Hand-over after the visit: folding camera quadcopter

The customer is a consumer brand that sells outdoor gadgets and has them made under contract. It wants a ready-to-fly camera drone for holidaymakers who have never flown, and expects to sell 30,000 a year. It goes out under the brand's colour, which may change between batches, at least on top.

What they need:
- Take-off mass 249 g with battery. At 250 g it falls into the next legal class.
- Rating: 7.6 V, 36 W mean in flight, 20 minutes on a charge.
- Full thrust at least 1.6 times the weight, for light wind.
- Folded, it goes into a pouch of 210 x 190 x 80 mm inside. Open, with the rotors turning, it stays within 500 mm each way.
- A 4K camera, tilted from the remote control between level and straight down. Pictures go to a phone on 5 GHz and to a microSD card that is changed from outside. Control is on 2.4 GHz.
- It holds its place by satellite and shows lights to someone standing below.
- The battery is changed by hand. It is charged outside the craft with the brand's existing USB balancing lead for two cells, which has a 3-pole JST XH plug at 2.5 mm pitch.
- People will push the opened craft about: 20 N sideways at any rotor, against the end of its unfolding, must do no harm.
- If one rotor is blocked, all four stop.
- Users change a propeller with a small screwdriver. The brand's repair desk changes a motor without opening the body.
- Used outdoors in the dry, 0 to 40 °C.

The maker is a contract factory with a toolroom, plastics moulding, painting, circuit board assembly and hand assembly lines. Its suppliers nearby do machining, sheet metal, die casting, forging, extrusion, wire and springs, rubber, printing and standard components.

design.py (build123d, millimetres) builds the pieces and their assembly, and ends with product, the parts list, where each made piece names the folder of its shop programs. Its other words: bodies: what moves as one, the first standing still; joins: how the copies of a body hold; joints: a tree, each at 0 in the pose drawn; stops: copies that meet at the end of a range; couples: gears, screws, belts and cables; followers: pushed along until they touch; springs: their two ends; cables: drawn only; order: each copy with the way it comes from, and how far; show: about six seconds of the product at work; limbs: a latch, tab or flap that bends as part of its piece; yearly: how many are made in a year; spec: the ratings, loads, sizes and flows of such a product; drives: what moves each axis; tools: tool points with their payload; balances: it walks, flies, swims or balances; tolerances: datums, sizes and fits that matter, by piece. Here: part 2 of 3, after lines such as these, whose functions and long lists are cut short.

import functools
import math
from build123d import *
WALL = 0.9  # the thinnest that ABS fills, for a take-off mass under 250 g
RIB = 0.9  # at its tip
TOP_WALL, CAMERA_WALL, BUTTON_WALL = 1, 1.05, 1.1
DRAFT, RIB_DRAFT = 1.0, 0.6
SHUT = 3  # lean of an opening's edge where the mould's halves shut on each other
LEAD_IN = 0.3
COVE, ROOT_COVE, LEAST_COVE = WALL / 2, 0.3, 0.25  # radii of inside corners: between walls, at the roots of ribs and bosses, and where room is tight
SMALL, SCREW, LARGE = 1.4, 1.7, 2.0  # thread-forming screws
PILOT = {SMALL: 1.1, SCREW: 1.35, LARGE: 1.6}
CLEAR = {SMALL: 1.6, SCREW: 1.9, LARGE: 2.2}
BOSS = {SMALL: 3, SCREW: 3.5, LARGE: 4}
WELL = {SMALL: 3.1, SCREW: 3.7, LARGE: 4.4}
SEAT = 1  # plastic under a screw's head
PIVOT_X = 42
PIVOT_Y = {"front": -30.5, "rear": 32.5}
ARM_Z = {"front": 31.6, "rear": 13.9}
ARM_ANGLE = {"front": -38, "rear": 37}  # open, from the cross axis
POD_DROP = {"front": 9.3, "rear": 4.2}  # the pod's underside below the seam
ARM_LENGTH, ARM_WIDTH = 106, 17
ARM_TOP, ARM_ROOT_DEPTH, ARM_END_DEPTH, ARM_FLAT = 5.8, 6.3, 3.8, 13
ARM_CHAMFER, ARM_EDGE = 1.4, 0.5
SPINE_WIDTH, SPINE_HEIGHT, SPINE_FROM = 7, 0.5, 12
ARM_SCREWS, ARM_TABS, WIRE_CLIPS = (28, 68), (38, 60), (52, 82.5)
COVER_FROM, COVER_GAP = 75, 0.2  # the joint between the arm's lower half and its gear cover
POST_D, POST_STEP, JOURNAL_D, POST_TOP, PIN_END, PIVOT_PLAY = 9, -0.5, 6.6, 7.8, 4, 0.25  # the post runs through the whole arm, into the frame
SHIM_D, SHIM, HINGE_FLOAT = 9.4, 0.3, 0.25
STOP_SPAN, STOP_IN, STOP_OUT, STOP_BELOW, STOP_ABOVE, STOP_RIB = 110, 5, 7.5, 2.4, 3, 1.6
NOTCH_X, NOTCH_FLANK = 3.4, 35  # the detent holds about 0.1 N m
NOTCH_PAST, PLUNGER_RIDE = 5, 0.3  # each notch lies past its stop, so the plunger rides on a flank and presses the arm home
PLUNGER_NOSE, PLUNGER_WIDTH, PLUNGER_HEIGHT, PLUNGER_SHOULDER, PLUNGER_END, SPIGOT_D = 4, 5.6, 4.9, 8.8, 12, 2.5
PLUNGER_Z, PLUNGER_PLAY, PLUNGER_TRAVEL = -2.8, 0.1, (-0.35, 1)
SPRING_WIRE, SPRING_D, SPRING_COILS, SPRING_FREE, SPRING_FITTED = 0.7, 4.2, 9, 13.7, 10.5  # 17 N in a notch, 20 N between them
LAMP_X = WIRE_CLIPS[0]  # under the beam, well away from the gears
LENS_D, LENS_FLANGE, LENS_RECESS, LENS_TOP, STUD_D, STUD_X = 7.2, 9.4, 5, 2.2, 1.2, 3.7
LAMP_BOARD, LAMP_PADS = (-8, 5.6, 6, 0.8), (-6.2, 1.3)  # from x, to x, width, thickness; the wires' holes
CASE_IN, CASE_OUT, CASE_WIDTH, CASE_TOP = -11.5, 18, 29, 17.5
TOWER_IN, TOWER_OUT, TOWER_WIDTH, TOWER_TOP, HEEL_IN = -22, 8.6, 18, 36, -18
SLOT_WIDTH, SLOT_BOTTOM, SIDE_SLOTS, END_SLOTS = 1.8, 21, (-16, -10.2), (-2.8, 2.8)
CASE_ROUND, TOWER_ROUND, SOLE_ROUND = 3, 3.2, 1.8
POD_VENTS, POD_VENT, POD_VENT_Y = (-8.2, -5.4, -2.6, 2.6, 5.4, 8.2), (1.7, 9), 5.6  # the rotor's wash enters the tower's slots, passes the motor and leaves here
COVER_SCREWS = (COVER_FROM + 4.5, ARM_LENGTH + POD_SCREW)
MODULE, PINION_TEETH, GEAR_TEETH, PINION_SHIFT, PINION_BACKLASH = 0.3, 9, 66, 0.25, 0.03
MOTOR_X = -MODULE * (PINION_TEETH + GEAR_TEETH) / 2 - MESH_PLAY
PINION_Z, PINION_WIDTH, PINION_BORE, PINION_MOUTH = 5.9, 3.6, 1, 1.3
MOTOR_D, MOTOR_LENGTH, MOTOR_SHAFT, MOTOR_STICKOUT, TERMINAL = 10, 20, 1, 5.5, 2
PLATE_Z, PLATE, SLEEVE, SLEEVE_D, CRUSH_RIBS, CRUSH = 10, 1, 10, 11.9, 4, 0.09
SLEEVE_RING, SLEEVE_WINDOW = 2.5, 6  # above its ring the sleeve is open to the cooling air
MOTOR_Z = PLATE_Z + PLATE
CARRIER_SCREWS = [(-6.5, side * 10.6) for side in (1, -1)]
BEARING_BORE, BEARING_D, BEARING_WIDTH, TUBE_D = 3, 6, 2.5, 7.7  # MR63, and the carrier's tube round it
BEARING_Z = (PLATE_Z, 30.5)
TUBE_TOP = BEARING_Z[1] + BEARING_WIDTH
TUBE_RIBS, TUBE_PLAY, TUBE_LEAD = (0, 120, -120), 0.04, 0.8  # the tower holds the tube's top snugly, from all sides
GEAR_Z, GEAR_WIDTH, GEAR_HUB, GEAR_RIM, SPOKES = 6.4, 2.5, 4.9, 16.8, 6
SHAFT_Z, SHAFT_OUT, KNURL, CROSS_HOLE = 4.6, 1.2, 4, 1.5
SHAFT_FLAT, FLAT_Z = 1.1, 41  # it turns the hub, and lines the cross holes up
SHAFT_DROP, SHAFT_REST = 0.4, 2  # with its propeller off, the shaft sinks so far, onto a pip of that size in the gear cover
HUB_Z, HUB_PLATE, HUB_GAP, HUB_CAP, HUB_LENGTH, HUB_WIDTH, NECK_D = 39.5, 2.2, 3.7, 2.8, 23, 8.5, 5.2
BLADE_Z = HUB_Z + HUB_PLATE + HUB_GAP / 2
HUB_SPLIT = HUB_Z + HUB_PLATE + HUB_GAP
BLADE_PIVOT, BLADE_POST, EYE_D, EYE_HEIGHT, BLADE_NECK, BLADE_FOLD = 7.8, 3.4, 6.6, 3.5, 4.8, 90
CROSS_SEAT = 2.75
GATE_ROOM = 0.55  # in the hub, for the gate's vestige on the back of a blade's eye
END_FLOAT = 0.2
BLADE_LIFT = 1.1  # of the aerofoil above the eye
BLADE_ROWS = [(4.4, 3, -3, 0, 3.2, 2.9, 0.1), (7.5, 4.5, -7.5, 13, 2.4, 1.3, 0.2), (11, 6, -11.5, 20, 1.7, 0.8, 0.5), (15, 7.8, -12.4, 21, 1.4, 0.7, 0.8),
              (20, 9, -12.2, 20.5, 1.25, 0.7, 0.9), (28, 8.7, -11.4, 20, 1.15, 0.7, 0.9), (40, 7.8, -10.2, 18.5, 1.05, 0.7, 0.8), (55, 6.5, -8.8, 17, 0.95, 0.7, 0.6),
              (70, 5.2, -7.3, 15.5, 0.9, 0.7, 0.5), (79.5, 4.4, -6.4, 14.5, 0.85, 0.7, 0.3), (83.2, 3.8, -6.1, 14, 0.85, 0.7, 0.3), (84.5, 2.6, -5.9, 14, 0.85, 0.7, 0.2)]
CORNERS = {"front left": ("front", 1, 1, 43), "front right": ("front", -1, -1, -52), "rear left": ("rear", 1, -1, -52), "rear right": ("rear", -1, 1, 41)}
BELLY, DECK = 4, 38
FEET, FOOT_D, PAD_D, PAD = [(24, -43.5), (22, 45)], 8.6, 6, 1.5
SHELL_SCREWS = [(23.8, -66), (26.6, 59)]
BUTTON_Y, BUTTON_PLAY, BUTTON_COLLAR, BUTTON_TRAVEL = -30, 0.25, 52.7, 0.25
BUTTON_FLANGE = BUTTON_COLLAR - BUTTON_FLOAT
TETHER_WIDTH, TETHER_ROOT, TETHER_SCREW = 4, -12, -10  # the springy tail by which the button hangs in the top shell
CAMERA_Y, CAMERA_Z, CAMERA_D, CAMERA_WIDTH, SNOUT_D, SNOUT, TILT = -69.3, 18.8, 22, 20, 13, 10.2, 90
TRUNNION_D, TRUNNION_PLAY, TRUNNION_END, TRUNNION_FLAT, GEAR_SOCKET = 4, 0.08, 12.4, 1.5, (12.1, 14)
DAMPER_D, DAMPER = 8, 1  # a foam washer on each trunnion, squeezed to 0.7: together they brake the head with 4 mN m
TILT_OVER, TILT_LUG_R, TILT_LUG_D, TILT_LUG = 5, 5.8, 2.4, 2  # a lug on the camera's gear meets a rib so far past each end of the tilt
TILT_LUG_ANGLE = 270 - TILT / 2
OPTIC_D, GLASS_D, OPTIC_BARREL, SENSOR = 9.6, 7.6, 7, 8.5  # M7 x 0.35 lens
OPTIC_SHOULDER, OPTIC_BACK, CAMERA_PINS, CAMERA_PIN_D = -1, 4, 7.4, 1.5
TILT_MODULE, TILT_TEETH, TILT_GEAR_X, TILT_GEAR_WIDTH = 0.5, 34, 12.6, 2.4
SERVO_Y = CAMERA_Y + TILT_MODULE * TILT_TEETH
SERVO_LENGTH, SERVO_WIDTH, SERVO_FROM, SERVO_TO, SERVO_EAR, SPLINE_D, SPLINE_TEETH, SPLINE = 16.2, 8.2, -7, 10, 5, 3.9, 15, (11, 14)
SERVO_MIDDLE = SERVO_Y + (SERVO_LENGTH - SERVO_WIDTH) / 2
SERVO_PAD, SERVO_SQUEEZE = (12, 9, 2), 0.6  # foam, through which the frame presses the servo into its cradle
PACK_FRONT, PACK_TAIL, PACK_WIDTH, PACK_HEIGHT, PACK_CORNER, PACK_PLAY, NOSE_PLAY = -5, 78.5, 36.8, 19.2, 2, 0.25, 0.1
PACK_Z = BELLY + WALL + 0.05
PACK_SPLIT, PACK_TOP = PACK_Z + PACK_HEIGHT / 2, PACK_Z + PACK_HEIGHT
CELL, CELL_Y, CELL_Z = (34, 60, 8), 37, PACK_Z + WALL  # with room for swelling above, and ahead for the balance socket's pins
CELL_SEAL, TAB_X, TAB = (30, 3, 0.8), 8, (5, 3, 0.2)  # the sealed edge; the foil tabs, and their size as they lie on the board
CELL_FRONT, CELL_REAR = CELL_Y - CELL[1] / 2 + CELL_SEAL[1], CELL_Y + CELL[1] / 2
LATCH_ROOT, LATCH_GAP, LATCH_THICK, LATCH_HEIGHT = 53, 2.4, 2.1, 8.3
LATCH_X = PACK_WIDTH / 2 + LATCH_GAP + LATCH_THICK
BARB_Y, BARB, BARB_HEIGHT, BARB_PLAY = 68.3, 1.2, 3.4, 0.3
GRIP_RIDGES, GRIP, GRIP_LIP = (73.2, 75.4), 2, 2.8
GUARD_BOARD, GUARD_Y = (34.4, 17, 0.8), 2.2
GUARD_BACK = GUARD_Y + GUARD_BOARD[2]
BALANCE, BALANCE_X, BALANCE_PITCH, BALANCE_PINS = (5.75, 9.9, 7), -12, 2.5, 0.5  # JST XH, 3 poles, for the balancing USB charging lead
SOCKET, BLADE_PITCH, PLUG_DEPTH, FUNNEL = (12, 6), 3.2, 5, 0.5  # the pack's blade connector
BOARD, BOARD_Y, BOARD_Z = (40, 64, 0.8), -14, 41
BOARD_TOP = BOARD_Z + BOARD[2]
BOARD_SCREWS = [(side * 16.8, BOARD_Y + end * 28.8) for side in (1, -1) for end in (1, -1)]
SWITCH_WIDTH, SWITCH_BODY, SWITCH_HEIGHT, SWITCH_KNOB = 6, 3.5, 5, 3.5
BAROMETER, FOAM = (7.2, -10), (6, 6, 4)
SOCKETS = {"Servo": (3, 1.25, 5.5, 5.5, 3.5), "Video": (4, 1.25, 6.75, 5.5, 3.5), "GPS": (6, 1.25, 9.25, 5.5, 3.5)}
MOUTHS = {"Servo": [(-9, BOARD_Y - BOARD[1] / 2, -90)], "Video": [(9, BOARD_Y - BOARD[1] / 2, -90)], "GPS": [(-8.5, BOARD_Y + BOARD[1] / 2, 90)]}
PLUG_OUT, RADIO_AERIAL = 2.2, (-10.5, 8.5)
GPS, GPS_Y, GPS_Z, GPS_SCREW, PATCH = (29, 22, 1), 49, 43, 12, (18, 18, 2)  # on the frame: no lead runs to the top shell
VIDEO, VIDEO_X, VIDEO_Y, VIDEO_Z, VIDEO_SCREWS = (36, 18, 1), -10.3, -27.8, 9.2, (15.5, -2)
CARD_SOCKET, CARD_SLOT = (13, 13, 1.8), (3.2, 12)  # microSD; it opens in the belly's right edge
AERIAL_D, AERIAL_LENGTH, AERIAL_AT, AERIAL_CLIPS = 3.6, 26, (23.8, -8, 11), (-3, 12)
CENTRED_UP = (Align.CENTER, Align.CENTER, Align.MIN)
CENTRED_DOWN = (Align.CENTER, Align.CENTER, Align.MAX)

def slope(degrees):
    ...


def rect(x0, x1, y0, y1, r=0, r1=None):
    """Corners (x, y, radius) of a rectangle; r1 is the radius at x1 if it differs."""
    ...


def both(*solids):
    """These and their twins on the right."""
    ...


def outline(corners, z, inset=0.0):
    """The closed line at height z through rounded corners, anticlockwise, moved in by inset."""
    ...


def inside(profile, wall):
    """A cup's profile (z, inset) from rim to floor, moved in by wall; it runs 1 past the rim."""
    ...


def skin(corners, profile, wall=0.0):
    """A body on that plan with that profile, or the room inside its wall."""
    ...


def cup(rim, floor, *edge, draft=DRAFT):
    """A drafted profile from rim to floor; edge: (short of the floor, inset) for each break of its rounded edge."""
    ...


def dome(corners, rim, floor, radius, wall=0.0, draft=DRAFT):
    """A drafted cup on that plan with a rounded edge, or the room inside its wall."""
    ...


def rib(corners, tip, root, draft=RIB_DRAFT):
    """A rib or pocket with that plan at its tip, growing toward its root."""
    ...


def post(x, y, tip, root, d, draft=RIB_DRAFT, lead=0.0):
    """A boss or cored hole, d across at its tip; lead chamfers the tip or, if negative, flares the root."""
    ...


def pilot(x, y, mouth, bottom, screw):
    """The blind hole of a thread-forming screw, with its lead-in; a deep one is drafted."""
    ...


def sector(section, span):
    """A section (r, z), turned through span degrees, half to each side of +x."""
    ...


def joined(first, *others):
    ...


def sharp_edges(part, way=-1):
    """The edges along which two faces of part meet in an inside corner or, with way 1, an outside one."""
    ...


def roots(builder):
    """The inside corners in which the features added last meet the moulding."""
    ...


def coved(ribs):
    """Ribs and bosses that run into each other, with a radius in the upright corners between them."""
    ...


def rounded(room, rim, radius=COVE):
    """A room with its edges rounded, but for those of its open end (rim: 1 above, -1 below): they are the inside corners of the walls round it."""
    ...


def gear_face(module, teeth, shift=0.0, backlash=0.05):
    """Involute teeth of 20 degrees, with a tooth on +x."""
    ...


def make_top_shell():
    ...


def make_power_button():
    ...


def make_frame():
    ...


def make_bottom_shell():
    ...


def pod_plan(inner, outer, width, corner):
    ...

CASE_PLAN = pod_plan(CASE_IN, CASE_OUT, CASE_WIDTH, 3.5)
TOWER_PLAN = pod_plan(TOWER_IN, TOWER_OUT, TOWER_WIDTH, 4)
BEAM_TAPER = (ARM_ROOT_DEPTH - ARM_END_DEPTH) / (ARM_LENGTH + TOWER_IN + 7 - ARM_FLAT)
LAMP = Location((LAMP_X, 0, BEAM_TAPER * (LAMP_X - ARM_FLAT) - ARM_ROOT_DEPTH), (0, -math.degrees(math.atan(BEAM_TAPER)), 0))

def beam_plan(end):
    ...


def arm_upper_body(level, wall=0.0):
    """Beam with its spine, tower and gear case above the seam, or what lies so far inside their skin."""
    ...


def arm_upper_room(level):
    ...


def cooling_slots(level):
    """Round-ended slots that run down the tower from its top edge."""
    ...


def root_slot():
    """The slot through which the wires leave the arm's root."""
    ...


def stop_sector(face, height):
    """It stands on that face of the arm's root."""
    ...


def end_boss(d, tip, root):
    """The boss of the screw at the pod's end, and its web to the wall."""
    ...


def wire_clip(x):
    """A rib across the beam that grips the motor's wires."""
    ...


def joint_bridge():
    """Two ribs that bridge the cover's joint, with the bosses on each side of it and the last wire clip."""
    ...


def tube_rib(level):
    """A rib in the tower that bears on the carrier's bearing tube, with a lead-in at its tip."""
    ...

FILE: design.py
@functools.cache
def make_arm_upper(level):
    drop, top = POD_DROP[level], ARM_TOP + SPINE_HEIGHT
    ceiling = CASE_TOP - drop - WALL
    with BuildPart() as arm:
        add(arm_upper_body(level))
        fillet(sharp_edges(arm.part), COVE)
        add([arm_upper_room(level), root_slot(), *cooling_slots(level)], mode=Mode.SUBTRACT)
        bosses = [post(ARM_SCREWS[0], 0, 0, top, BOSS[SMALL]), coved(end_boss(BOSS[SMALL], 0, CASE_TOP)), wire_clip(WIRE_CLIPS[0]), joint_bridge()]
        for x, y in CARRIER_SCREWS:
            bosses += [post(ARM_LENGTH + x, y, MOTOR_Z - drop, CASE_TOP - drop, BOSS[SMALL])]
        bosses += [post(0, 0, ARM_TOP - 2.4, ARM_TOP, JOURNAL_D + 2.4), rib(rect(5.6, PLUNGER_END + SPRING_FITTED - 2, -RIB / 2, RIB / 2), -0.1, top)]  # collar, and rib over the detent
        bosses += [tube_rib(level).rotate(Axis.Z, turn).translate((ARM_LENGTH, 0, 0)) for turn in TUBE_RIBS]
        middle = ARM_LENGTH + sum(SIDE_SLOTS) / 2  # between the slots, two ribs hold the motor down
        bosses += [rib(rect(middle - RIB / 2, middle + RIB / 2, *sorted((s * 3.8, s * 10))), MOTOR_Z + MOTOR_LENGTH + 0.5 - drop, TOWER_TOP) for s in (1, -1)]
        add([b & arm_upper_body(level, WALL / 2) for b in bosses])
        fillet(roots(arm), ROOT_COVE)
        add(rib(rect(LAMP_X - RIB / 2, LAMP_X + RIB / 2, -1.2, 1.2), LAMP.position.Z + LENS_TOP + LAMP_BOARD[3] + 0.1, 1))  # it backs the lamp
        add(stop_sector(ARM_TOP, STOP_ABOVE))
        fillet(roots(arm).filter_by(lambda edge: edge.distance_to((0, 0, ARM_TOP)) > STOP_IN + ROOT_COVE or edge.geom_type == GeomType.LINE), ROOT_COVE)  # the shim's seat stays flat
        add(post(0, 0, ARM_TOP, ARM_TOP - 2.4, JOURNAL_D + PIVOT_PLAY, 0, -LEAD_IN), mode=Mode.SUBTRACT)
        with Locations((ARM_LENGTH, 0, TOWER_TOP - drop)):
            Hole(NECK_D / 2 + 0.6, WALL + 0.1)
        add([pilot(x, 0, 0, top - WALL - 0.1, SMALL) for x in (*ARM_SCREWS, COVER_SCREWS[0])] + [pilot(COVER_SCREWS[1], 0, 0, 6, SMALL)], mode=Mode.SUBTRACT)
        add([pilot(ARM_LENGTH + x, y, MOTOR_Z - drop, ceiling, SMALL) for x, y in CARRIER_SCREWS], mode=Mode.SUBTRACT)
    return arm.part


def lower_beam(start, end, wall):
    """That length of the tapering beam below the seam, or the room inside it."""
    sections = []
    for x in [start, ARM_FLAT, end] if start < ARM_FLAT else [start, end]:
        depth = ARM_ROOT_DEPTH - BEAM_TAPER * max(x - ARM_FLAT, 0)
        side = [(ARM_WIDTH / 2 - inset, z) for z, inset in inside(cup(0, -depth, (ARM_EDGE, 0), (0, ARM_EDGE)), wall)]
        sections.append(Wire.make_polygon([(x, y, z) for y, z in side + [(-y, z) for y, z in side[::-1]]]))
    return Solid.make_loft(sections, ruled=True)


@functools.cache
def arm_lower_body(wall=0.0):
    """Root and beam below the seam, or the room inside them, which is open at the far end."""
    root = skin(beam_plan(ARM_FLAT - 1), cup(0, -ARM_ROOT_DEPTH, (ARM_EDGE, 0), (0, ARM_EDGE)), wall)
    return joined(root, lower_beam(5, COVER_FROM - COVER_GAP + bool(wall), wall))


@functools.cache
def gear_cover_body(level, wall=0.0):
    """The beam's end, the heel and the gear case below the seam, or the room inside them."""
    drop = POD_DROP[level]
    sole = skin(TOWER_PLAN, cup(0, -POD_DROP["rear"], (1.2, 0), (0, 1.2)), wall)
    heel = [skin(pod_plan(HEEL_IN, TOWER_OUT - 1, TOWER_WIDTH - 0.6, 3), cup(0, -drop, (1.2, 0), (0, 1.2)), wall)] if level == "front" else []
    case = dome(CASE_PLAN, 0, -drop, SOLE_ROUND, wall)
    return joined(lower_beam(COVER_FROM - bool(wall), ARM_LENGTH + TOWER_IN + 7, wall), sole, *heel, case)


def arm_wells(places, grown=0.0):
    return [post(x, 0, grown - SEAT, -13, WELL[SMALL] + 2 * grown) for x in places]


def arm_tabs(places, body):
    """Tabs that line a lower piece up with the upper half."""
    inner = ARM_WIDTH / 2 - WALL
    plans = [rect(x - 0.9, x + 0.9, *sorted((s * (inner - 0.95), s * (inner - 0.05)))) for x in places for s in (1, -1)]
    return [part for plan in plans for part in (rib(plan, 1.2, -10) & body, rib(plan, 1.2, -0.5))]


def plunger_guide():
    """The walls round plunger and spring, braced against the arm's sides."""
    nose, tail = PLUNGER_NOSE / 2 + PLUNGER_PLAY, PLUNGER_WIDTH / 2 + PLUNGER_PLAY
    front, shoulder, back = POST_D / 2 + 0.8, PLUNGER_SHOULDER + PLUNGER_TRAVEL[0] - 0.05, PLUNGER_END + SPRING_FITTED + 0.05
    half = [(back + 1.2, tail + RIB), (front + 1.2, tail + RIB), (front + 1.2, 9), (front, 9), (front, nose), (shoulder, nose), (shoulder, tail), (back, tail)]
    return rib([(x, y, 0) for x, y in half + [(x, -y) for x, y in half[::-1]]], -0.3, -ARM_ROOT_DEPTH, 0.5)


@functools.cache
def make_arm_lower():
    with BuildPart() as arm:
        add(arm_lower_body())
        add(arm_lower_body(WALL), mode=Mode.SUBTRACT)
        fittings = [plunger_guide(), *(post(x, 0, 0, -10, WELL[SMALL] + 2 * WALL) for x in ARM_SCREWS)]
        fittings += [rib(rect(PLUNGER_END + SPRING_FITTED + 0.6, ARM_SCREWS[0], -RIB / 2, RIB / 2), -0.6, -ARM_ROOT_DEPTH)]  # it backs the spring's seat
        add([f & arm_lower_body(WALL / 2) for f in fittings])
        add(arm_tabs(ARM_TABS, arm_lower_body(WALL / 2)))
        add(stop_sector(-ARM_ROOT_DEPTH, STOP_BELOW))
        add(arm_wells(ARM_SCREWS), mode=Mode.SUBTRACT)
        with Locations([(x, 0, 0) for x in ARM_SCREWS]):
            Hole(CLEAR[SMALL] / 2, SEAT + 0.1)
        with Locations((LAMP_X, 0, 0)):
            Hole(LENS_D / 2)
        with Locations((0, 0, WALL - ARM_ROOT_DEPTH)):
            Hole((POST_D + PIVOT_PLAY) / 2, WALL)
    return arm.part


@functools.cache
def make_gear_cover(level):
    """It carries no wire, comes off with two screws, and lets the drive out of an arm that stays on the body."""
    tube, room, floor = WELL[SMALL] + 2 * WALL, gear_cover_body(level, WALL / 2), -POD_DROP[level]
    with BuildPart() as cover:
        add(gear_cover_body(level))
        add(gear_cover_body(level, WALL), mode=Mode.SUBTRACT)
        add([f & room for f in (post(COVER_SCREWS[0], 0, 0, -10, tube), end_boss(tube, 0, -10))])
        add(post(ARM_LENGTH, 0, floor + SHAFT_Z - SHAFT_DROP, floor + WALL / 2, SHAFT_REST))
        add(rib(rect(ARM_LENGTH + POD_VENTS[0] - 3, COVER_SCREWS[1], -RIB / 2, RIB / 2), floor + 2.8, floor + WALL / 2))  # keel between the rows of vents
        add(arm_tabs(COVER_SCREWS[:1], room))
        add(arm_wells(COVER_SCREWS), mode=Mode.SUBTRACT)
        with Locations([(x, 0, 0) for x in COVER_SCREWS]):
            Hole(CLEAR[SMALL] / 2, SEAT + 0.1)
        with BuildSketch(Plane.XY.offset(floor)), Locations([(ARM_LENGTH + x, s * POD_VENT_Y) for x in POD_VENTS for s in (1, -1)]):
            SlotOverall(POD_VENT[1], POD_VENT[0], rotation=90)
        extrude(amount=WALL, mode=Mode.SUBTRACT)
    return cover.part


@functools.cache
def make_plunger():
    """The detent's plunger."""
    nose, tail, high = PLUNGER_NOSE / 2, PLUNGER_WIDTH / 2, PLUNGER_HEIGHT / 2
    tip = NOTCH_X + PLUNGER_RIDE
    half = [(tip + nose * slope(NOTCH_FLANK), -nose), (PLUNGER_SHOULDER, -nose), (PLUNGER_SHOULDER, -tail), (PLUNGER_END, -tail)]
    plan = [(tip, 0, 0.8), *((x, y, 0) for x, y in half + [(x, -y) for x, y in half[::-1]])]
    with BuildPart() as plunger:
        add(skin(plan, [(-high, 0.4), (0.4 - high, 0), (high - 0.4, 0), (high, 0.4)]))
        add(post(0, 0, PLUNGER_END + SPRING_FITTED - PLUNGER_TRAVEL[1], PLUNGER_END - 1, SPIGOT_D, 0, LEAD_IN).rotate(Axis.Y, 90))
        with Locations((PLUNGER_SHOULDER - 2.1, 0, high), (PLUNGER_SHOULDER + 1, 0, high)):  # cored against sinks
            Hole(0.8)
    return plunger.part


def make_detent_spring():
    return make_ring(SPRING_D, SPRING_D - 2 * SPRING_WIRE, SPRING_FITTED)


# ---- Propellers
def blade_section(row, hand):
    """The aerofoil's mean line as (y, z) at trailing edge, middle and leading edge."""
    _, lead, trail, pitch, _, _, camber = row
    return [(hand * y, y * slope(pitch) + rise + BLADE_LIFT * min(pitch / 14, 1)) for y, rise in ((trail, -camber / 2), ((lead + trail) / 2, camber / 2), (lead, -camber / 2))]


@functools.cache
def make_blade(hand):
    sections = []
    for row in BLADE_ROWS:
        x, thick, edge = row[0], row[4], row[5]
        back, face = ([(x, y, z + s * t / 2) for (y, z), t in zip(blade_section(row, hand), (edge, thick, edge))] for s in (1, -1))
        sections.append(Wire([Edge.make_three_point_arc(*back), Edge.make_line(back[2], face[2]), Edge.make_three_point_arc(*face[::-1]), Edge.make_line(face[0], back[0])]))
    with BuildPart() as blade:
        add(Solid.make_loft(sections))
        with BuildSketch():
            add(Face(outline(rect(-EYE_D / 2, BLADE_NECK, -EYE_D / 2, EYE_D / 2, EYE_D / 2, 0), 0)))
            Circle(BLADE_POST / 2 + 0.1, mode=Mode.SUBTRACT)
        extrude(amount=EYE_HEIGHT / 2, both=True)
    return blade.part


HUB_PLAN = rect(-HUB_LENGTH / 2, HUB_LENGTH / 2, -HUB_WIDTH / 2, HUB_WIDTH / 2, 3.2)
HUB_DOWELS = [(3, 2.3), (-3, -2.3)]


@functools.cache
def make_hub_lower():
    plate, stop = HUB_Z + HUB_PLATE, BLADE_PIVOT - EYE_D / 2
    with BuildPart() as hub:
        add(dome(HUB_PLAN, plate, HUB_Z, 1))
        add(skin(rect(-stop, stop, -HUB_WIDTH / 2, HUB_WIDTH / 2), [(plate, 0), (HUB_SPLIT, 0.04)]))  # its ends stop the blades
        add(post(0, 0, TUBE_TOP + END_FLOAT, HUB_Z + 0.2, NECK_D - 0.1, lead=0.35))  # its end meets the inner ring only
        add([post(s * BLADE_PIVOT, 0, plate, HUB_SPLIT + 1, EYE_D + 2 * GATE_ROOM) for s in (1, -1)], mode=Mode.SUBTRACT)
        add(post(0, 0, plate, TUBE_TOP + END_FLOAT, BEARING_BORE + 0.03, 0.55, -0.15), mode=Mode.SUBTRACT)  # a slip fit, with the shaft's flat above the plate
        add(post(0, 0, plate, HUB_SPLIT, BEARING_BORE + 0.03, 0.55) & rib(rect(-2, 2, -SHAFT_FLAT - 0.03, 2), plate, HUB_SPLIT), mode=Mode.SUBTRACT)
        add([post(s * x, y, plate - 1, HUB_SPLIT, 1.5, 0.55, -0.2) for x, y in HUB_DOWELS for s in (1, -1)], mode=Mode.SUBTRACT)
        with Locations([Location((s * BLADE_PIVOT, 0, HUB_Z), (180, 0, 0)) for s in (1, -1)]):
            CounterBoreHole(CLEAR[SMALL] / 2, WELL[SMALL] / 2, HUB_PLATE - 1.1, HUB_PLATE)
        add(cross_hole(), mode=Mode.SUBTRACT)
    return hub.part


def cross_hole(reach=HUB_WIDTH):
    """Head room, clearance and pilot of the screw through hub and shaft; it enters from -y."""
    steps = [(CROSS_SEAT, WELL[SMALL] - 0.2), (0, CLEAR[SMALL]), (-HUB_WIDTH / 2 - 0.1, PILOT[SMALL])]
    return joined(*(post(0, 0, tip, reach, d, 0) for tip, d in steps)).rotate(Axis.X, 90).translate((0, 0, BLADE_Z))


@functools.cache
def make_hub_upper():
    plate = HUB_Z + HUB_PLATE
    with BuildPart() as hub:
        add(dome(HUB_PLAN, HUB_SPLIT, HUB_SPLIT + HUB_CAP, 1.6))
        add(rib(rect(-4.9, 4.9, 1.1 - HUB_WIDTH / 2, HUB_WIDTH / 2 - 1.1, 1), HUB_SPLIT + HUB_CAP - 1.1, HUB_SPLIT - 1), mode=Mode.SUBTRACT)  # cored
        add([post(s * BLADE_PIVOT, 0, plate, HUB_SPLIT + 0.2, BLADE_POST - 0.08, lead=0.15) for s in (1, -1)])
        add([rib(rect(x - 0.8, x + 0.8, *sorted((0.6 * y, 1.5 * y))), HUB_SPLIT, HUB_SPLIT + HUB_CAP - 1) for x, y in HUB_DOWELS])
        add([post(x, y, HUB_SPLIT - 2, HUB_SPLIT + 0.2, 1.4, 0, 0.2) for x, y in HUB_DOWELS])
        add([pilot(s * BLADE_PIVOT, 0, plate, HUB_SPLIT + HUB_CAP - WALL, SMALL) for s in (1, -1)], mode=Mode.SUBTRACT)
    return hub.part


def bearing_bore():
    """The carrier's tube inside: a seat at each end, and between them three ribs on whose ends the outer rings stop."""
    seat, (low, high) = BEARING_D / 2 - 0.02, BEARING_Z
    side = [(seat + LEAD_IN, low), (seat, low + LEAD_IN), (seat, low + BEARING_WIDTH), (seat - 0.22, low + BEARING_WIDTH),
            (seat - 0.05, high), (seat, high), (seat, TUBE_TOP - 0.2), (seat + 0.2, TUBE_TOP)]
    bore = Solid.revolve(Face(Wire.make_polygon([(r, 0, z) for r, z in [(0, low), *side, (0, TUBE_TOP)]])), 360, Axis.Z)
    shoulder = rib(rect(seat - 0.35, seat + 0.5, -RIB / 2, RIB / 2), high, low + BEARING_WIDTH, 0.55)
    return bore.cut(*(shoulder.rotate(Axis.Z, turn) for turn in (60, 180, 300)))


@functools.cache
def make_carrier():
    (ear_x, ear_y), half = CARRIER_SCREWS[0], SLEEVE_D / 2 + 0.25
    side = [(MOTOR_X - half, -half, half - 0.3), (ear_x - 2, -half, 1), (ear_x - 2, -ear_y - 1.9, 1.8), (ear_x + 1.6, -ear_y - 1.9, 1.8), (4.5, -2.2, 3.5)]
    with BuildPart() as carrier:
        add(skin(side + [(x, -y, r) for x, y, r in side[::-1]], [(PLATE_Z, 0), (MOTOR_Z, 0.02)]))
        add(post(0, 0, TUBE_TOP, PLATE_Z + 0.1, TUBE_D, 0.55))
        add(post(MOTOR_X, 0, MOTOR_Z + SLEEVE, PLATE_Z + 0.1, SLEEVE_D))
        add(rib(rect(MOTOR_X + 4, -3.2, -RIB / 2, RIB / 2), MOTOR_Z + SLEEVE, PLATE_Z + 0.1))
        with Locations((MOTOR_X, 0)), PolarLocations(0, 3, 90, 270):
            add(rib(rect(3, SLEEVE_D / 2 + 0.5, -SLEEVE_WINDOW / 2, SLEEVE_WINDOW / 2), MOTOR_Z + SLEEVE_RING, MOTOR_Z + SLEEVE + 1), mode=Mode.SUBTRACT)
        add([bearing_bore(), post(MOTOR_X, 0, MOTOR_Z, MOTOR_Z + SLEEVE, MOTOR_D + 0.1)], mode=Mode.SUBTRACT)
        crest, back, top = (MOTOR_D - CRUSH) / 2, SLEEVE_D / 2 - 0.4, MOTOR_Z + SLEEVE
        crush = sector([(crest, MOTOR_Z), (back, MOTOR_Z), (back, top), (crest + 0.35, top), (crest, top - 1.5)], 9)  # straight ribs grip the motor in its drafted sleeve
        with Locations((MOTOR_X, 0)), PolarLocations(0, CRUSH_RIBS, 45):
            add(crush)
        with Locations((MOTOR_X, 0, MOTOR_Z)):
            Hole(2.1, PLATE)
        with Locations([(x, y, MOTOR_Z) for x, y in CARRIER_SCREWS]):
            Hole(CLEAR[SMALL] / 2, PLATE)
    return carrier.part


@functools.cache
def make_pinion():
    with BuildPart() as pinion:
        extrude(gear_face(MODULE, PINION_TEETH, PINION_SHIFT, PINION_BACKLASH), PINION_WIDTH, (0, 0, 1))
        with Locations((0, 0, PINION_WIDTH)):
            CounterSinkHole(PINION_BORE / 2, PINION_MOUTH / 2, counter_sink_angle=90)
    return pinion.part


@functools.cache
def make_main_gear():
    with BuildPart() as gear:
        extrude(Pos(0, 0, GEAR_Z) * gear_face(MODULE, GEAR_TEETH, -PINION_SHIFT), GEAR_WIDTH, (0, 0, 1))
        with Locations((0, 0, GEAR_Z + GEAR_WIDTH)):
            Hole(GEAR_RIM / 2)
        with BuildSketch(Plane.XY.offset(GEAR_Z + GEAR_WIDTH / 2)):
            with PolarLocations(GEAR_RIM / 4 + 0.7, SPOKES):
                Rectangle(GEAR_RIM / 2 - 0.8, 1.5)
        extrude(amount=0.7, both=True)
        with Locations((0, 0, SHAFT_Z)):
            Cylinder(GEAR_HUB / 2, BEARING_Z[0] - SHAFT_Z, align=CENTRED_UP)
        with Locations((0, 0, BEARING_Z[0])):
            CounterSinkHole(BEARING_BORE / 2 - 0.025, BEARING_BORE / 2 + 0.15, counter_sink_angle=90)
    return gear.part


@functools.cache
def make_rotor_shaft():
    with BuildPart() as shaft:
        with Locations((0, 0, SHAFT_Z)):
            Cylinder(BEARING_BORE / 2, HUB_SPLIT + SHAFT_OUT - SHAFT_Z, align=CENTRED_UP)
        chamfer(shaft.edges().filter_by(GeomType.CIRCLE), LEAD_IN)
        with Locations((0, -SHAFT_FLAT, FLAT_Z)):
            Box(BEARING_BORE, 1, 10, align=(Align.CENTER, Align.MAX, Align.MIN), mode=Mode.SUBTRACT)
        with Locations(Location((0, 0, BLADE_Z), (90, 0, 0))):
            Hole(CROSS_HOLE / 2)
    return shaft.part


@functools.cache
def make_lamp_lens():
    with BuildPart() as lens:
        with BuildSketch(Plane.XZ):
            Polygon((0, 0), (LENS_D / 2 - 0.2, 0), (LENS_D / 2 + 0.04, 0.25), (LENS_D / 2 + 0.04, WALL), (LENS_FLANGE / 2, WALL), (LENS_FLANGE / 2, LENS_TOP),
                    (LENS_RECESS / 2, LENS_TOP), (LENS_RECESS / 2 - 0.1, 1.05), (0, 1.05), align=None)
        revolve(axis=Axis.Z)
        add([post(s * STUD_X, 0, LENS_TOP + LAMP_BOARD[3] + 0.3, LENS_TOP - 0.2, STUD_D, 0, 0.15) for s in (1, -1)])
    return lens.part


@functools.cache
def make_lamp_board():
    x0, x1, width, thick = LAMP_BOARD
    with BuildPart() as board:
        with BuildSketch():
            with Locations(((x0 + x1) / 2, 0)):
                RectangleRounded(x1 - x0, width, 1.5)
            with Locations((STUD_X, 0), (-STUD_X, 0)):
                Circle(STUD_D / 2 + 0.05, mode=Mode.SUBTRACT)
        extrude(amount=thick)
    return board.part


# ---- Camera head: each half is built with its trunnion along z, the lens looking along -y
def camera_ball(wall=0.0):
    """Half of the ball, with a flat round its trunnion, or the room inside it."""
    r, flat = CAMERA_D / 2 - wall, CAMERA_WIDTH / 2 - wall
    return Solid.make_sphere(r, Plane.XY.rotated((0, 0, 120)), -5 if wall else 0, math.degrees(math.asin(flat / r)))


def along_lens(d, y0, y1, lead=0.0):
    return post(0, 0, y0, y1, d, 0, lead).rotate(Axis.X, -90)


def camera_notches():
    """The lens's bore, and the slot for the flex."""
    return [along_lens(OPTIC_D + 0.1, -SNOUT - 1, -6.5), rib(rect(-0.7, 0.7, 7, CAMERA_D / 2 + 0.5), 3.6, -1, SHUT)]


@functools.cache
def make_camera_half(side):
    half = CAMERA_WIDTH / 2
    with BuildPart() as shell:
        add(camera_ball())
        add(along_lens(SNOUT_D, -SNOUT, -6, 0.8))
        add([rounded(camera_ball(CAMERA_WALL), -1, 2), Solid.make_box(30, 30, 10, Plane((-15, -15, -10))), *camera_notches()], mode=Mode.SUBTRACT)
        fillet(sharp_edges(shell.part).sort_by(Axis.Y)[:1], ROOT_COVE)
        fittings = [rib(rect(-11, 11, OPTIC_SHOULDER - 1.35, OPTIC_SHOULDER - 0.15), 0, half) - along_lens(OPTIC_BARREL + 0.1, -5, 0),  # cradle of the lens unit
                    rib(rect(-3, 3, OPTIC_BACK + 0.1, OPTIC_BACK + 0.1 + CAMERA_WALL), 3.4, half)]
        fittings += [rib(rect(*sorted((s * (CAMERA_PINS - 1.7), s * 11)), 0, 3.4, 0.6), 0, half) for s in (1, -1)]
        add([f & camera_ball(WALL / 2) for f in fittings])
        fillet(roots(shell), COVE)
        add(rib(rect(-CAMERA_WALL / 2, CAMERA_WALL / 2, -1.5, OPTIC_BACK + 0.5), SENSOR / 2, half) & camera_ball(WALL / 2))
        fillet(roots(shell).filter_by(lambda edge: edge.center().Z > SENSOR / 2 + 0.1), ROOT_COVE)  # the sensor's corners lie on its tip
        add(post(0, 0, GEAR_SOCKET[1] if side > 0 else TRUNNION_END, half - 0.2, TRUNNION_D - 0.04, lead=0.15))
        fillet(roots(shell), ROOT_COVE)
        if side > 0:
            with Locations((0, TRUNNION_FLAT, GEAR_SOCKET[0] - 0.2)):  # the flat that the gear drives
                Box(5, 2, 4, align=(Align.CENTER, Align.MIN, Align.MIN), mode=Mode.SUBTRACT)
            add(post(0, 0, half, GEAR_SOCKET[1], PILOT[SMALL], 0), mode=Mode.SUBTRACT)
            add([post(s * CAMERA_PINS, 1.7, 5.5, 0, CAMERA_PIN_D, 0, -0.2) for s in (1, -1)], mode=Mode.SUBTRACT)
        else:
            add([post(s * CAMERA_PINS, 1.7, -2.5, 0.2, CAMERA_PIN_D - 0.1, 0, 0.2) for s in (1, -1)])
    return shell.part


def serration(play=0.0):
    """The section of the servo's splined output."""
    return Face(Wire.make_polygon([Vector(SPLINE_D / 2 + play - 0.25 * (k % 2), 0).rotate(Axis.Z, 180 * k / SPLINE_TEETH) for k in range(2 * SPLINE_TEETH)]))

@functools.cache
def make_tilt_gear(on):
    """The gear on the camera's trunnion, or that on the servo's spline."""
    with BuildPart() as gear:
        extrude(gear_face(TILT_MODULE, TILT_TEETH, backlash=0.05), TILT_GEAR_WIDTH, (0, 0, 1))
        with BuildSketch():
            Circle(TILT_MODULE * TILT_TEETH / 2 - 1.9)
            Circle(3.2, mode=Mode.SUBTRACT)
        extrude(amount=TILT_GEAR_WIDTH - 1, mode=Mode.SUBTRACT)
        start, end = (x - TILT_GEAR_X for x in (GEAR_SOCKET if on == "camera" else (SPLINE[0] + 0.2, SPLINE[1])))
        Cylinder(3.2, -start, align=CENTRED_DOWN)
        with BuildSketch(Plane.XY.offset(start)):
            if on == "camera":
                Circle(TRUNNION_D / 2 + 0.03)
                with Locations((TRUNNION_FLAT + 0.03, 0)):
                    Rectangle(2, 5, align=(Align.MIN, Align.CENTER), mode=Mode.SUBTRACT)
            else:
                add(serration(0.03))
        extrude(amount=end - start, mode=Mode.SUBTRACT)
        add(post(0, 0, start + 0.3, start, SPLINE_D - 0.2, 45), mode=Mode.SUBTRACT)
        Hole(CLEAR[SMALL] / 2)
        if on == "camera":
            with PolarLocations(TILT_LUG_R, 1, TILT_LUG_ANGLE):
                add(post(0, 0, TILT_GEAR_WIDTH + TILT_LUG, TILT_GEAR_WIDTH - 0.2, TILT_LUG_D, 0, LEAD_IN))
    return gear.part


# ---- Battery pack, built in place
def pack_body(floor, wall=0.0):
    plan = rect(-PACK_WIDTH / 2, PACK_WIDTH / 2, PACK_FRONT, PACK_TAIL, PACK_CORNER)
    return skin(plan, cup(PACK_SPLIT, floor, (1.3, 0), (0, 1.3), draft=RIB_DRAFT), wall)


def socket_notches(floor):
    """The openings for the blade socket and the balance socket."""
    way = math.copysign(1, floor - PACK_SPLIT)
    return [rib(rect(x - wide / 2 - 0.1, x + wide / 2 + 0.1, PACK_FRONT - 0.5, PACK_FRONT + 2), PACK_SPLIT + way * (high / 2 + 0.1), PACK_SPLIT - way, SHUT)
            for x, wide, high in ((0, *SOCKET), (BALANCE_X, *BALANCE[:2]))]


def latch():
    """The left latch: its cored root on the case, the springy arm, a ridged pad with a lip to pull on, and the barb."""
    wall, inner, bottom = PACK_WIDTH / 2 - WALL / 2, LATCH_X - LATCH_THICK, PACK_SPLIT - LATCH_HEIGHT
    pad = [(LATCH_X + dx, y + dy, 0) for y in GRIP_RIDGES for dx, dy in ((GRIP - 1, -0.8), (GRIP, -0.4), (GRIP, 0.4), (GRIP - 1, 0.8))]
    lip = [(LATCH_X + GRIP - 1, PACK_TAIL - 1.6, 0), (LATCH_X + GRIP_LIP, PACK_TAIL - 1.3, 0), (LATCH_X + GRIP_LIP, PACK_TAIL, 0.5), (inner, PACK_TAIL, 0.5)]
    plan = [(wall, LATCH_ROOT - 9.5, 0), (LATCH_X, LATCH_ROOT - 5, 0), (LATCH_X, pad[0][1], 0), *pad, *lip, (inner, LATCH_ROOT, 0.8), (wall, LATCH_ROOT, 0)]
    barb = [(LATCH_X - 0.5, BARB_Y - 4.5, 0), (LATCH_X + BARB, BARB_Y - 0.6, 0), (LATCH_X + BARB, BARB_Y, 0), (LATCH_X - 0.5, BARB_Y, 0)]
    arm = joined(skin(plan, cup(PACK_SPLIT, bottom, (0, 0), draft=0.5)), skin(barb, cup(PACK_SPLIT, PACK_SPLIT - BARB_HEIGHT, (0, 0), draft=0.5)))
    return arm.cut(pack_body(PACK_Z, WALL), rib(rect(wall - 1, inner - 0.1, LATCH_ROOT - 5, LATCH_ROOT - 1.6), PACK_SPLIT, bottom))


@functools.cache
def make_pack_half(floor):
    way, inner = math.copysign(1, floor - PACK_SPLIT), PACK_WIDTH / 2 - WALL
    with BuildPart() as case:
        add(pack_body(floor))
        add([pack_body(floor, WALL), *socket_notches(floor)], mode=Mode.SUBTRACT)
        ribs = [rib(rect(inner - 1.3, inner + 2, y, y + RIB), PACK_SPLIT + 2 * way, floor, 0.5) for y in (GUARD_Y - 0.1 - RIB, GUARD_BACK + 0.1)]  # the board's slots
        ribs += [rib(rect(CELL_SEAL[0] / 2 + 0.4, inner + 2, CELL_FRONT - 1.3, CELL_FRONT - 0.1), PACK_SPLIT + way, floor, 0.5)]  # the cells' stops: at their front corners, and behind
        ribs += [rib(rect(8, inner + 2, CELL_REAR + 0.4, CELL_REAR + 0.4 + RIB), PACK_SPLIT + 2 * way, floor)]
        seal = CELL_Z + (1 + way / 2) * CELL[2] + way * (CELL_SEAL[2] / 2 + 0.4)
        bulkhead = rib(rect(-inner, inner, CELL_FRONT - 1.3, CELL_FRONT - 0.1), seal, floor, 0.5)  # it bears a cell's front face, beside the sealed edge
        add([r & pack_body(floor, WALL / 2) for r in (bulkhead, *both(*ribs))])
        if way < 0:
            add(both(latch()))
            for y in (-1, CELL_REAR + 5.5):  # tabs that line up the halves, clear of the cells
                tab = rect(inner - 0.9, inner - 0.03, y - 1.5, y + 1.5)
                add(both(rib(tab, PACK_SPLIT + 1.5, floor + 0.5, 0.5) & pack_body(floor, WALL / 2), rib(tab, PACK_SPLIT + 1.5, PACK_SPLIT - 0.5, 0.5)))
    return case.part


def make_board(size, holes=()):
    with BuildPart() as board:
        with BuildSketch():
            RectangleRounded(size[0], size[1], 1.5)
            if holes:
                with Locations(*holes):
                    Circle(CLEAR[SMALL] / 2, mode=Mode.SUBTRACT)
        extrude(amount=size[2])
    return board.part


def make_flight_board():
    return make_board(BOARD, [(x, y - BOARD_Y) for x, y in BOARD_SCREWS])


def make_protection_board():
    return make_board(GUARD_BOARD)


# ---- Bought parts
@functools.cache
def make_screw(d, length):
    with BuildPart() as screw:
        with BuildSketch(Plane.XZ):
            Polygon((0, -length), (0.1 * d, -length), (d / 2, 0.8 * d - length), (d / 2, 0), (0.95 * d, 0), (0.95 * d, 0.48 * d), (0.65 * d, 0.83 * d), (0, 0.83 * d), align=None)
        revolve(axis=Axis.Z)
        with BuildSketch(Plane.XY.offset(0.83 * d)):
            Rectangle(d, 0.25 * d)
            Rectangle(0.25 * d, d)
        extrude(amount=-0.45 * d, mode=Mode.SUBTRACT)
    return screw.part


def make_ring(outer, bore, height):
    with BuildPart() as ring:
        Cylinder(outer / 2, height, align=CENTRED_UP)
        Hole(bore / 2)
    return ring.part


def make_bearing_outer():
    with BuildPart() as ring:
        Cylinder(BEARING_D / 2, BEARING_WIDTH, align=CENTRED_UP)
        chamfer(ring.edges().filter_by(GeomType.CIRCLE), 0.1)
        Hole(2.1)
        with Locations((0, 0, 0), (0, 0, BEARING_WIDTH)):
            Cylinder(2.6, 0.5, mode=Mode.SUBTRACT)
    return ring.part


def make_motor_can():
    with BuildPart() as can:
        Cylinder(MOTOR_D / 2, MOTOR_LENGTH, align=CENTRED_UP)
        fillet(can.edges().group_by(Axis.Z)[0], 0.4)
        Cylinder(1.75, 0.5, align=CENTRED_DOWN)
        with Locations((0, 0, MOTOR_LENGTH)):
            Cylinder(MOTOR_D / 2 - 0.5, 0.8, mode=Mode.SUBTRACT)
        with Locations([(0, s * TERMINAL, MOTOR_LENGTH - 0.4) for s in (1, -1)]):
            Box(1.2, 1, 0.9, align=CENTRED_UP)
        with Locations((0, 0, -0.5)):
            Cylinder(MOTOR_SHAFT / 2 + 0.03, MOTOR_LENGTH - 1.5, align=CENTRED_UP, mode=Mode.SUBTRACT)
    return can.part


def make_motor_shaft():
    with BuildPart() as shaft:
        with Locations((0, 0, -MOTOR_STICKOUT)):
            Cylinder(MOTOR_SHAFT / 2, MOTOR_STICKOUT + MOTOR_LENGTH - 3, align=CENTRED_UP)
            Cylinder(MOTOR_SHAFT / 2 + 0.005, PINION_WIDTH + 0.4, align=CENTRED_UP)  # knurled to 1.1 for the pinion, and drawn plain
        chamfer(shaft.edges().group_by(Axis.Z)[0], 0.1)
    return shaft.part


def make_servo_case():
    """Its output's axis is z, and its long side runs to +y."""
    middle = (SERVO_LENGTH - SERVO_WIDTH) / 2
    with BuildPart() as case:
        with BuildSketch(Plane.XY.offset(SERVO_FROM)), Locations((0, middle)):
            RectangleRounded(SERVO_WIDTH, SERVO_LENGTH, 0.5)
        extrude(amount=SERVO_TO - SERVO_FROM)
        with BuildSketch(Plane.XY.offset(SERVO_EAR)), Locations((0, middle)):
            RectangleRounded(SERVO_WIDTH - 0.4, SERVO_LENGTH + 5.4, 1)
            with GridLocations(0, SERVO_LENGTH + 2.8, 1, 2):
                Circle(0.7, mode=Mode.SUBTRACT)
        extrude(amount=1)
        with Locations((0, 0, SERVO_TO)):
            Cylinder(3.6, SPLINE[0] - SERVO_TO, align=CENTRED_UP)
        with Locations((0, 0, SPLINE[0])):
            Hole(SPLINE_D / 2 + 0.05, 4)
    return case.part


def make_servo_output():
    with BuildPart() as output:
        with Locations((0, 0, SPLINE[0])):
            Cylinder(SPLINE_D / 2, 3.9, align=CENTRED_DOWN)
        extrude(Pos(0, 0, SPLINE[0]) * serration(-0.01), SPLINE[1] - SPLINE[0], (0, 0, 1))
        with Locations((0, 0, SPLINE[1])):
            Hole(PILOT[SMALL] / 2, 5)
    return output.part


def make_lens_unit():
    """Lens barrel, holder and sensor board; it looks along -y."""
    with BuildPart() as unit:
        add([along_lens(OPTIC_D, 0.4 - SNOUT, -6.6, 0.3), along_lens(OPTIC_BARREL, -7, OPTIC_SHOULDER)])
        with Locations((0, (OPTIC_SHOULDER + OPTIC_BACK) / 2, 0)):
            Box(SENSOR, OPTIC_BACK - OPTIC_SHOULDER, SENSOR)
        add(along_lens(GLASS_D, -SNOUT, 1.6 - SNOUT), mode=Mode.SUBTRACT)
    return unit.part


def make_lens_glass():
    with BuildPart() as glass:
        with BuildSketch():
            with BuildLine():
                Polyline((0, 0.4 - SNOUT), (0, 1.6 - SNOUT), (GLASS_D / 2, 1.6 - SNOUT), (GLASS_D / 2, 0.9 - SNOUT))
                TangentArc((0, 0.4 - SNOUT), (GLASS_D / 2, 0.9 - SNOUT), tangent=(1, 0))
            make_face()
        revolve(axis=Axis.Y)
    return glass.part


def make_video_board():
    with BuildPart() as board:
        add(make_board(VIDEO, [(x, 0) for x in VIDEO_SCREWS]))
        for x, y, size in ((-9, 0, (9, 9, 1)), (-VIDEO_X, -7.3, (10, 3, 1.2)), (9, 5, (6, 4.5, 3)), (15.5, 6.5, (2.5, 2.5, 1.3)), (-15.5, 6.5, (2.5, 2.5, 1.3))):
            with Locations((x, y, VIDEO[2])):  # processor, flex socket, supply socket, aerial sockets
                Box(*size, align=CENTRED_UP)
        with Locations((-VIDEO[0] / 2, 0, -CARD_SOCKET[2] / 2)):
            Box(*CARD_SOCKET, align=(Align.MIN, Align.CENTER, Align.CENTER))
            Box(CARD_SOCKET[0] - 0.5, 11.2, 1, align=(Align.MIN, Align.CENTER, Align.CENTER), mode=Mode.SUBTRACT)
    return board.part


def make_gps_board():
    with BuildPart() as board:
        add(make_board(GPS, [(GPS_SCREW, 0), (-GPS_SCREW, 0)]))
        with Locations((1, 1.5, 0)):
            Box(16, 13, 2.2, align=CENTRED_DOWN)  # the receiver's shield
        with Locations((-5, -8.5, 0)):
            Box(9, 4, 2, align=CENTRED_DOWN)  # its socket
    return board.part


def make_pad(size, corner):
    with BuildPart() as pad:
        with BuildSketch():
            RectangleRounded(size[0], size[1], corner)
        extrude(amount=size[2])
    return pad.part


def make_barometer_foam():
    with BuildPart() as foam:
        Box(*FOAM, align=CENTRED_UP)
        Box(3.4, 3.4, 1.3, align=CENTRED_UP, mode=Mode.SUBTRACT)
    return foam.part


def make_aerial():
    with BuildPart() as aerial:
        add(along_lens(AERIAL_D, 0, AERIAL_LENGTH, 0.5))
        add(along_lens(1.6, AERIAL_LENGTH - 1, AERIAL_LENGTH + 4))
    return aerial.part


def make_foot_pad():
    with BuildPart() as pad:
        Cone(PAD_D / 2 - 0.5, PAD_D / 2, PAD, align=CENTRED_DOWN)
    return pad.part


def make_cell():
    """Its foil tabs are folded outward, and lie flat on the protection board's lands."""
    (width, length, thick), seal, back = CELL, CELL_SEAL[1], GUARD_BACK - CELL_Y
    with BuildPart() as cell:
        with Locations((0, seal / 2, 0)):
            Box(width, length - seal, thick)
        fillet(cell.edges().filter_by(Axis.Y), 1.5)
        with Locations((0, (seal - length) / 2, 0)):
            Box(*CELL_SEAL)
        with Locations([(s * TAB_X, back, TAB[2] / 2) for s in (1, -1)]):
            Box(TAB[0], -length / 2 - back, TAB[2], align=(Align.CENTER, Align.MIN, Align.MAX))
            Box(TAB[0], TAB[2], TAB[1], align=(Align.CENTER, Align.MIN, Align.MAX))
    return cell.part


def make_balance_socket():
    """It stands on the protection board and opens toward +z, with two keyways."""
    wide, long, high = BALANCE
    with BuildPart() as socket:
        Box(*BALANCE, align=CENTRED_UP)
        with Locations((0, 0, high)):
            Box(wide - 1.5, long - 1.5, high - 1.5, align=CENTRED_DOWN, mode=Mode.SUBTRACT)
        with Locations([(-wide / 2, s * BALANCE_PITCH, high) for s in (1, -1)]):
            Box(2, 1.2, 3.5, align=CENTRED_DOWN, mode=Mode.SUBTRACT)
        with Locations((-BALANCE_PINS, 0)), GridLocations(0, BALANCE_PITCH, 1, 3):
            Box(0.64, 0.64, high - 0.5, align=CENTRED_UP)
    return socket.part


def make_pack_socket():
    """It stands on the protection board and opens toward +z."""
    depth = GUARD_Y - PACK_FRONT
    with BuildPart() as socket:
        Box(*SOCKET, depth, align=CENTRED_UP)
        with Locations((0, 0, depth)), GridLocations(BLADE_PITCH, 0, 3, 1):
            Box(0.7, 4, depth - 1, align=CENTRED_DOWN, mode=Mode.SUBTRACT)
            add(rib(rect(-0.35, 0.35, -2, 2), -FUNNEL, 0, 45), mode=Mode.SUBTRACT)  # each slot has a funnel
    return socket.part


def make_pack_plug():
    """Its blades point to +y from the face at y = 0."""
    with BuildPart() as plug:
        with Locations((0, -PLUG_DEPTH / 2, 0)):
            Box(SOCKET[0], PLUG_DEPTH, SOCKET[1])
            Box(SOCKET[0] + 4, 1.1, SOCKET[1])
        with Locations((0, -1, 0)), GridLocations(BLADE_PITCH, 0, 3, 1):
            Box(0.6, PLUG_DEPTH + 7, 3.5)
    return plug.part


@functools.cache
def make_socket(kind):
    """A socket on the board; its mouth is at x = 0 and faces +x, with a keyway on top."""
    _, _, width, depth, height = SOCKETS[kind]
    with BuildPart() as socket:
        Box(depth, width, height, align=(Align.MAX, Align.CENTER, Align.MIN))
        with Locations((0, 0, height / 2)):
            Box(depth - 2.5, width - 1, height - 1, align=(Align.MAX, Align.CENTER, Align.CENTER), mode=Mode.SUBTRACT)
            Box(depth - 2.5, 1.5, height, align=(Align.MAX, Align.CENTER, Align.MIN), mode=Mode.SUBTRACT)
    return socket.part


@functools.cache
def make_plug(kind):
    poles, pitch, width, depth, height = SOCKETS[kind]
    with BuildPart() as plug:
        with Locations((PLUG_OUT, 0, height / 2)):
            Box(depth - 2.5 + PLUG_OUT, width - 1, height - 1, align=(Align.MAX, Align.CENTER, Align.CENTER))
            Box(depth - 2.5 + PLUG_OUT, 1.4, height / 2, align=(Align.MAX, Align.CENTER, Align.MIN))  # key
            Box(0.8, width, height - 1, align=(Align.MAX, Align.CENTER, Align.CENTER))  # grip
            with GridLocations(0, pitch, 1, poles):
                Box(1.2, 0.6 * pitch, height / 2, mode=Mode.SUBTRACT)
    return plug.part


def make_switch_body():
    with BuildPart() as body:
        Box(SWITCH_WIDTH, SWITCH_WIDTH, SWITCH_BODY, align=CENTRED_UP)
        with GridLocations(7, 4.5, 2, 2):
            Box(2, 0.7, 0.3, align=CENTRED_UP)
        with Locations((0, 0, SWITCH_BODY)):
            Hole(SWITCH_KNOB / 2 + 0.1, 1 + BUTTON_TRAVEL)
    return body.part


def make_switch_knob():
    with BuildPart() as knob:
        with Locations((0, 0, SWITCH_BODY - 1)):
            Cylinder(SWITCH_KNOB / 2, SWITCH_HEIGHT - SWITCH_BODY + 1, align=CENTRED_UP)
    return knob.part


# ---- Places
def arm_place(level, side):
    angle = ARM_ANGLE[level]
    return Location((side * PIVOT_X, PIVOT_Y[level], ARM_Z[level]), (0, 0, angle if side > 0 else 180 - angle))


def at(place, x=0, y=0, z=0):
    return list((place * Pos(x, y, z)).position)


ARMS = [arm_place(level, side) for level, side, _, _ in CORNERS.values()]
PODS = [arm * Pos(ARM_LENGTH, 0, -POD_DROP[level]) for arm, (level, _, _, _) in zip(ARMS, CORNERS.values())]
ROTORS = [Location(pod.position, (0, 0, angle)) for pod, (_, _, _, angle) in zip(PODS, CORNERS.values())]
HANDS = [hand for _, _, hand, _ in CORNERS.values()]
BLADES = [[rotor * Rot(0, 0, turn) * Pos(BLADE_PIVOT, 0, BLADE_Z) for turn in (0, 180)] for rotor in ROTORS]
FLIPPED, ALONG_X = Rot(180, 0, 0), Rot(0, 90, 0)
CAMERA, SERVO = Pos(0, CAMERA_Y, CAMERA_Z), Pos(0, SERVO_Y, CAMERA_Z) * ALONG_X
HORN = SERVO * Rot(0, 0, 90 + 180 / TILT_TEETH)
GUARD = Location((0, GUARD_BACK, PACK_SPLIT), (90, 0, 0))
CELLS = [Location((0, CELL_Y, CELL_Z + (k + 0.5) * CELL[2]), (0, 180 * k, 0)) for k in (0, 1)]
PLUGS = {kind: [Location((x, y, BOARD_TOP), (0, 0, turn)) for x, y, turn in mouths] for kind, mouths in MOUTHS.items()}
SIDES = (1, -1)

if __name__ == "__main__":
    screw, pinion, inner, outer = make_screw(SMALL, 4), make_pinion(), make_ring(3.8, BEARING_BORE, BEARING_WIDTH), make_bearing_outer()
    can, shaft, shim, pad, aerial, cell = make_motor_can(), make_motor_shaft(), make_ring(SHIM_D, JOURNAL_D + 0.2, SHIM), make_foot_pad(), make_aerial(), make_cell()
    assembly = Compound(children=[
        Location() * make_bottom_shell(),  # Bottom shell-1
        Location() * make_frame(),  # Frame-1
        Location() * make_top_shell(),  # Top shell-1
        Location() * make_power_button(),  # Power button-1
        Pos(0, TETHER_SCREW, BUTTON_FLANGE - BUTTON_WALL) * FLIPPED * screw,  # Button screw-1
        *[Pos(s * x, y, PAD) * pad for x, y in FEET for s in SIDES],  # Foot pad
        *[Pos(s * x, y, DECK - SEAT) * FLIPPED * make_screw(SCREW, 6) for x, y in SHELL_SCREWS for s in SIDES],  # Shell screw
        *[arm * Pos(0, 0, PIN_END - SEAT) * FLIPPED * make_screw(LARGE, 6) for arm in ARMS],  # Hinge screw
        *[arm * Pos(0, 0, ARM_TOP) * shim for arm in ARMS],  # Hinge shim
        *[arm * make_arm_upper("front") for arm in ARMS[:2]],  # Front arm upper
        *[arm * make_arm_upper("rear") for arm in ARMS[2:]],  # Rear arm upper
        *[arm * make_arm_lower() for arm in ARMS],  # Arm lower
        *[arm * make_gear_cover("front") for arm in ARMS[:2]],  # Front gear cover
        *[arm * make_gear_cover("rear") for arm in ARMS[2:]],  # Rear gear cover
        *[arm * Pos(x, 0, -SEAT) * FLIPPED * screw for arm in ARMS for x in ARM_SCREWS],  # Arm screw
        *[arm * Pos(x, 0, -SEAT) * FLIPPED * screw for arm in ARMS for x in COVER_SCREWS],  # Cover screw
        *[arm * Pos(0, 0, PLUNGER_Z) * make_plunger() for arm in ARMS],  # Detent plunger
        *[arm * Pos(PLUNGER_END, 0, PLUNGER_Z) * ALONG_X * make_detent_spring() for arm in ARMS],  # Detent spring
        *[arm * LAMP * make_lamp_lens() for arm in ARMS],  # Lamp lens
        *[arm * LAMP * Pos(0, 0, LENS_TOP + LAMP_BOARD[3]) * FLIPPED * make_lamp_board() for arm in ARMS],  # Lamp board
        *[pod * make_carrier() for pod in PODS],  # Motor carrier
        *[pod * Pos(x, y, PLATE_Z) * FLIPPED * screw for pod in PODS for x, y in CARRIER_SCREWS],  # Carrier screw
        *[pod * Pos(MOTOR_X, 0, MOTOR_Z) * can for pod in PODS],  # Motor can
        *[pod * Pos(MOTOR_X, 0, MOTOR_Z) * shaft for pod in PODS],  # Motor shaft
        *[pod * Pos(MOTOR_X, 0, PINION_Z) * pinion for pod in PODS],  # Pinion
        *[pod * Rot(0, 0, 180 / GEAR_TEETH) * make_main_gear() for pod in PODS],  # Main gear
        *[pod * Pos(0, 0, z) * outer for pod in PODS for z in BEARING_Z],  # Bearing outer ring
        *[pod * Pos(0, 0, z) * inner for pod in PODS for z in BEARING_Z],  # Bearing inner ring
        *[rotor * make_rotor_shaft() for rotor in ROTORS],  # Rotor shaft
        *[rotor * make_hub_lower() for rotor in ROTORS],  # Hub lower
        *[rotor * make_hub_upper() for rotor in ROTORS],  # Hub upper
        *[rotor * Pos(0, -CROSS_SEAT, BLADE_Z) * Rot(90, 0, 0) * make_screw(SMALL, 7) for rotor in ROTORS],  # Cross screw
        *[rotor * Pos(s * BLADE_PIVOT, 0, HUB_Z + HUB_PLATE - 1.1) * FLIPPED * make_screw(SMALL, 5) for rotor in ROTORS for s in SIDES],  # Blade screw
        *[place * make_blade(-1) for pair, hand in zip(BLADES, HANDS) if hand < 0 for place in pair],  # Blade A
        *[place * make_blade(1) for pair, hand in zip(BLADES, HANDS) if hand > 0 for place in pair],  # Blade B
        CAMERA * ALONG_X * make_camera_half(1),  # Camera left half-1
        CAMERA * Rot(0, -90, 0) * make_camera_half(-1),  # Camera right half-1
        CAMERA * make_lens_unit(),  # Lens unit-1
        CAMERA * make_lens_glass(),  # Lens glass-1
        *[CAMERA * Rot(0, s * 90, 0) * Pos(0, 0, CAMERA_WIDTH / 2) * make_ring(DAMPER_D, TRUNNION_D, DAMPER) for s in SIDES],  # Camera damper
        CAMERA * ALONG_X * Pos(0, 0, TILT_GEAR_X) * Rot(0, 0, 90) * make_tilt_gear("camera"),  # Camera gear-1
        CAMERA * ALONG_X * Pos(0, 0, TILT_GEAR_X + TILT_GEAR_WIDTH) * screw,  # Camera screw-1
        SERVO * make_servo_case(),  # Servo case-1
        HORN * make_servo_output(),  # Servo output-1
        HORN * Pos(0, 0, TILT_GEAR_X) * make_tilt_gear("servo"),  # Servo gear-1
        SERVO * Pos(0, 0, TILT_GEAR_X + TILT_GEAR_WIDTH) * make_screw(SMALL, 5),  # Servo screw-1
        Pos(0, SERVO_MIDDLE, CAMERA_Z + SERVO_WIDTH / 2) * make_pad(SERVO_PAD, 0.5),  # Servo pad-1
        Pos(VIDEO_X, VIDEO_Y, VIDEO_Z) * make_video_board(),  # Video board-1
        *[Pos(VIDEO_X + x, VIDEO_Y, VIDEO_Z + VIDEO[2]) * screw for x in VIDEO_SCREWS],  # Video screw
        *[Pos(s * AERIAL_AT[0], *AERIAL_AT[1:]) * aerial for s in SIDES],  # Aerial
        Pos(0, BOARD_Y, BOARD_Z) * make_flight_board(),  # Flight board-1
        *[Pos(x, y, BOARD_TOP) * screw for x, y in BOARD_SCREWS],  # Board screw
        Pos(0, BUTTON_Y, BOARD_TOP) * make_switch_body(),  # Switch body-1
        Pos(0, BUTTON_Y, BOARD_TOP) * make_switch_knob(),  # Switch knob-1
        Pos(*BAROMETER, BOARD_TOP) * make_barometer_foam(),  # Barometer foam-1
        PLUGS["Servo"][0] * make_socket("Servo"),  # Servo socket-1
        PLUGS["Servo"][0] * make_plug("Servo"),  # Servo plug-1
        PLUGS["Video"][0] * make_socket("Video"),  # Video socket-1
        PLUGS["Video"][0] * make_plug("Video"),  # Video plug-1
        PLUGS["GPS"][0] * make_socket("GPS"),  # GPS socket-1
        PLUGS["GPS"][0] * make_plug("GPS"),  # GPS plug-1
        Pos(0, GPS_Y, GPS_Z) * make_gps_board(),  # GPS board-1
        Pos(0, GPS_Y, GPS_Z + GPS[2]) * make_pad(PATCH, 2),  # GPS patch-1
        *[Pos(s * GPS_SCREW, GPS_Y, GPS_Z + GPS[2]) * screw for s in SIDES],  # GPS screw
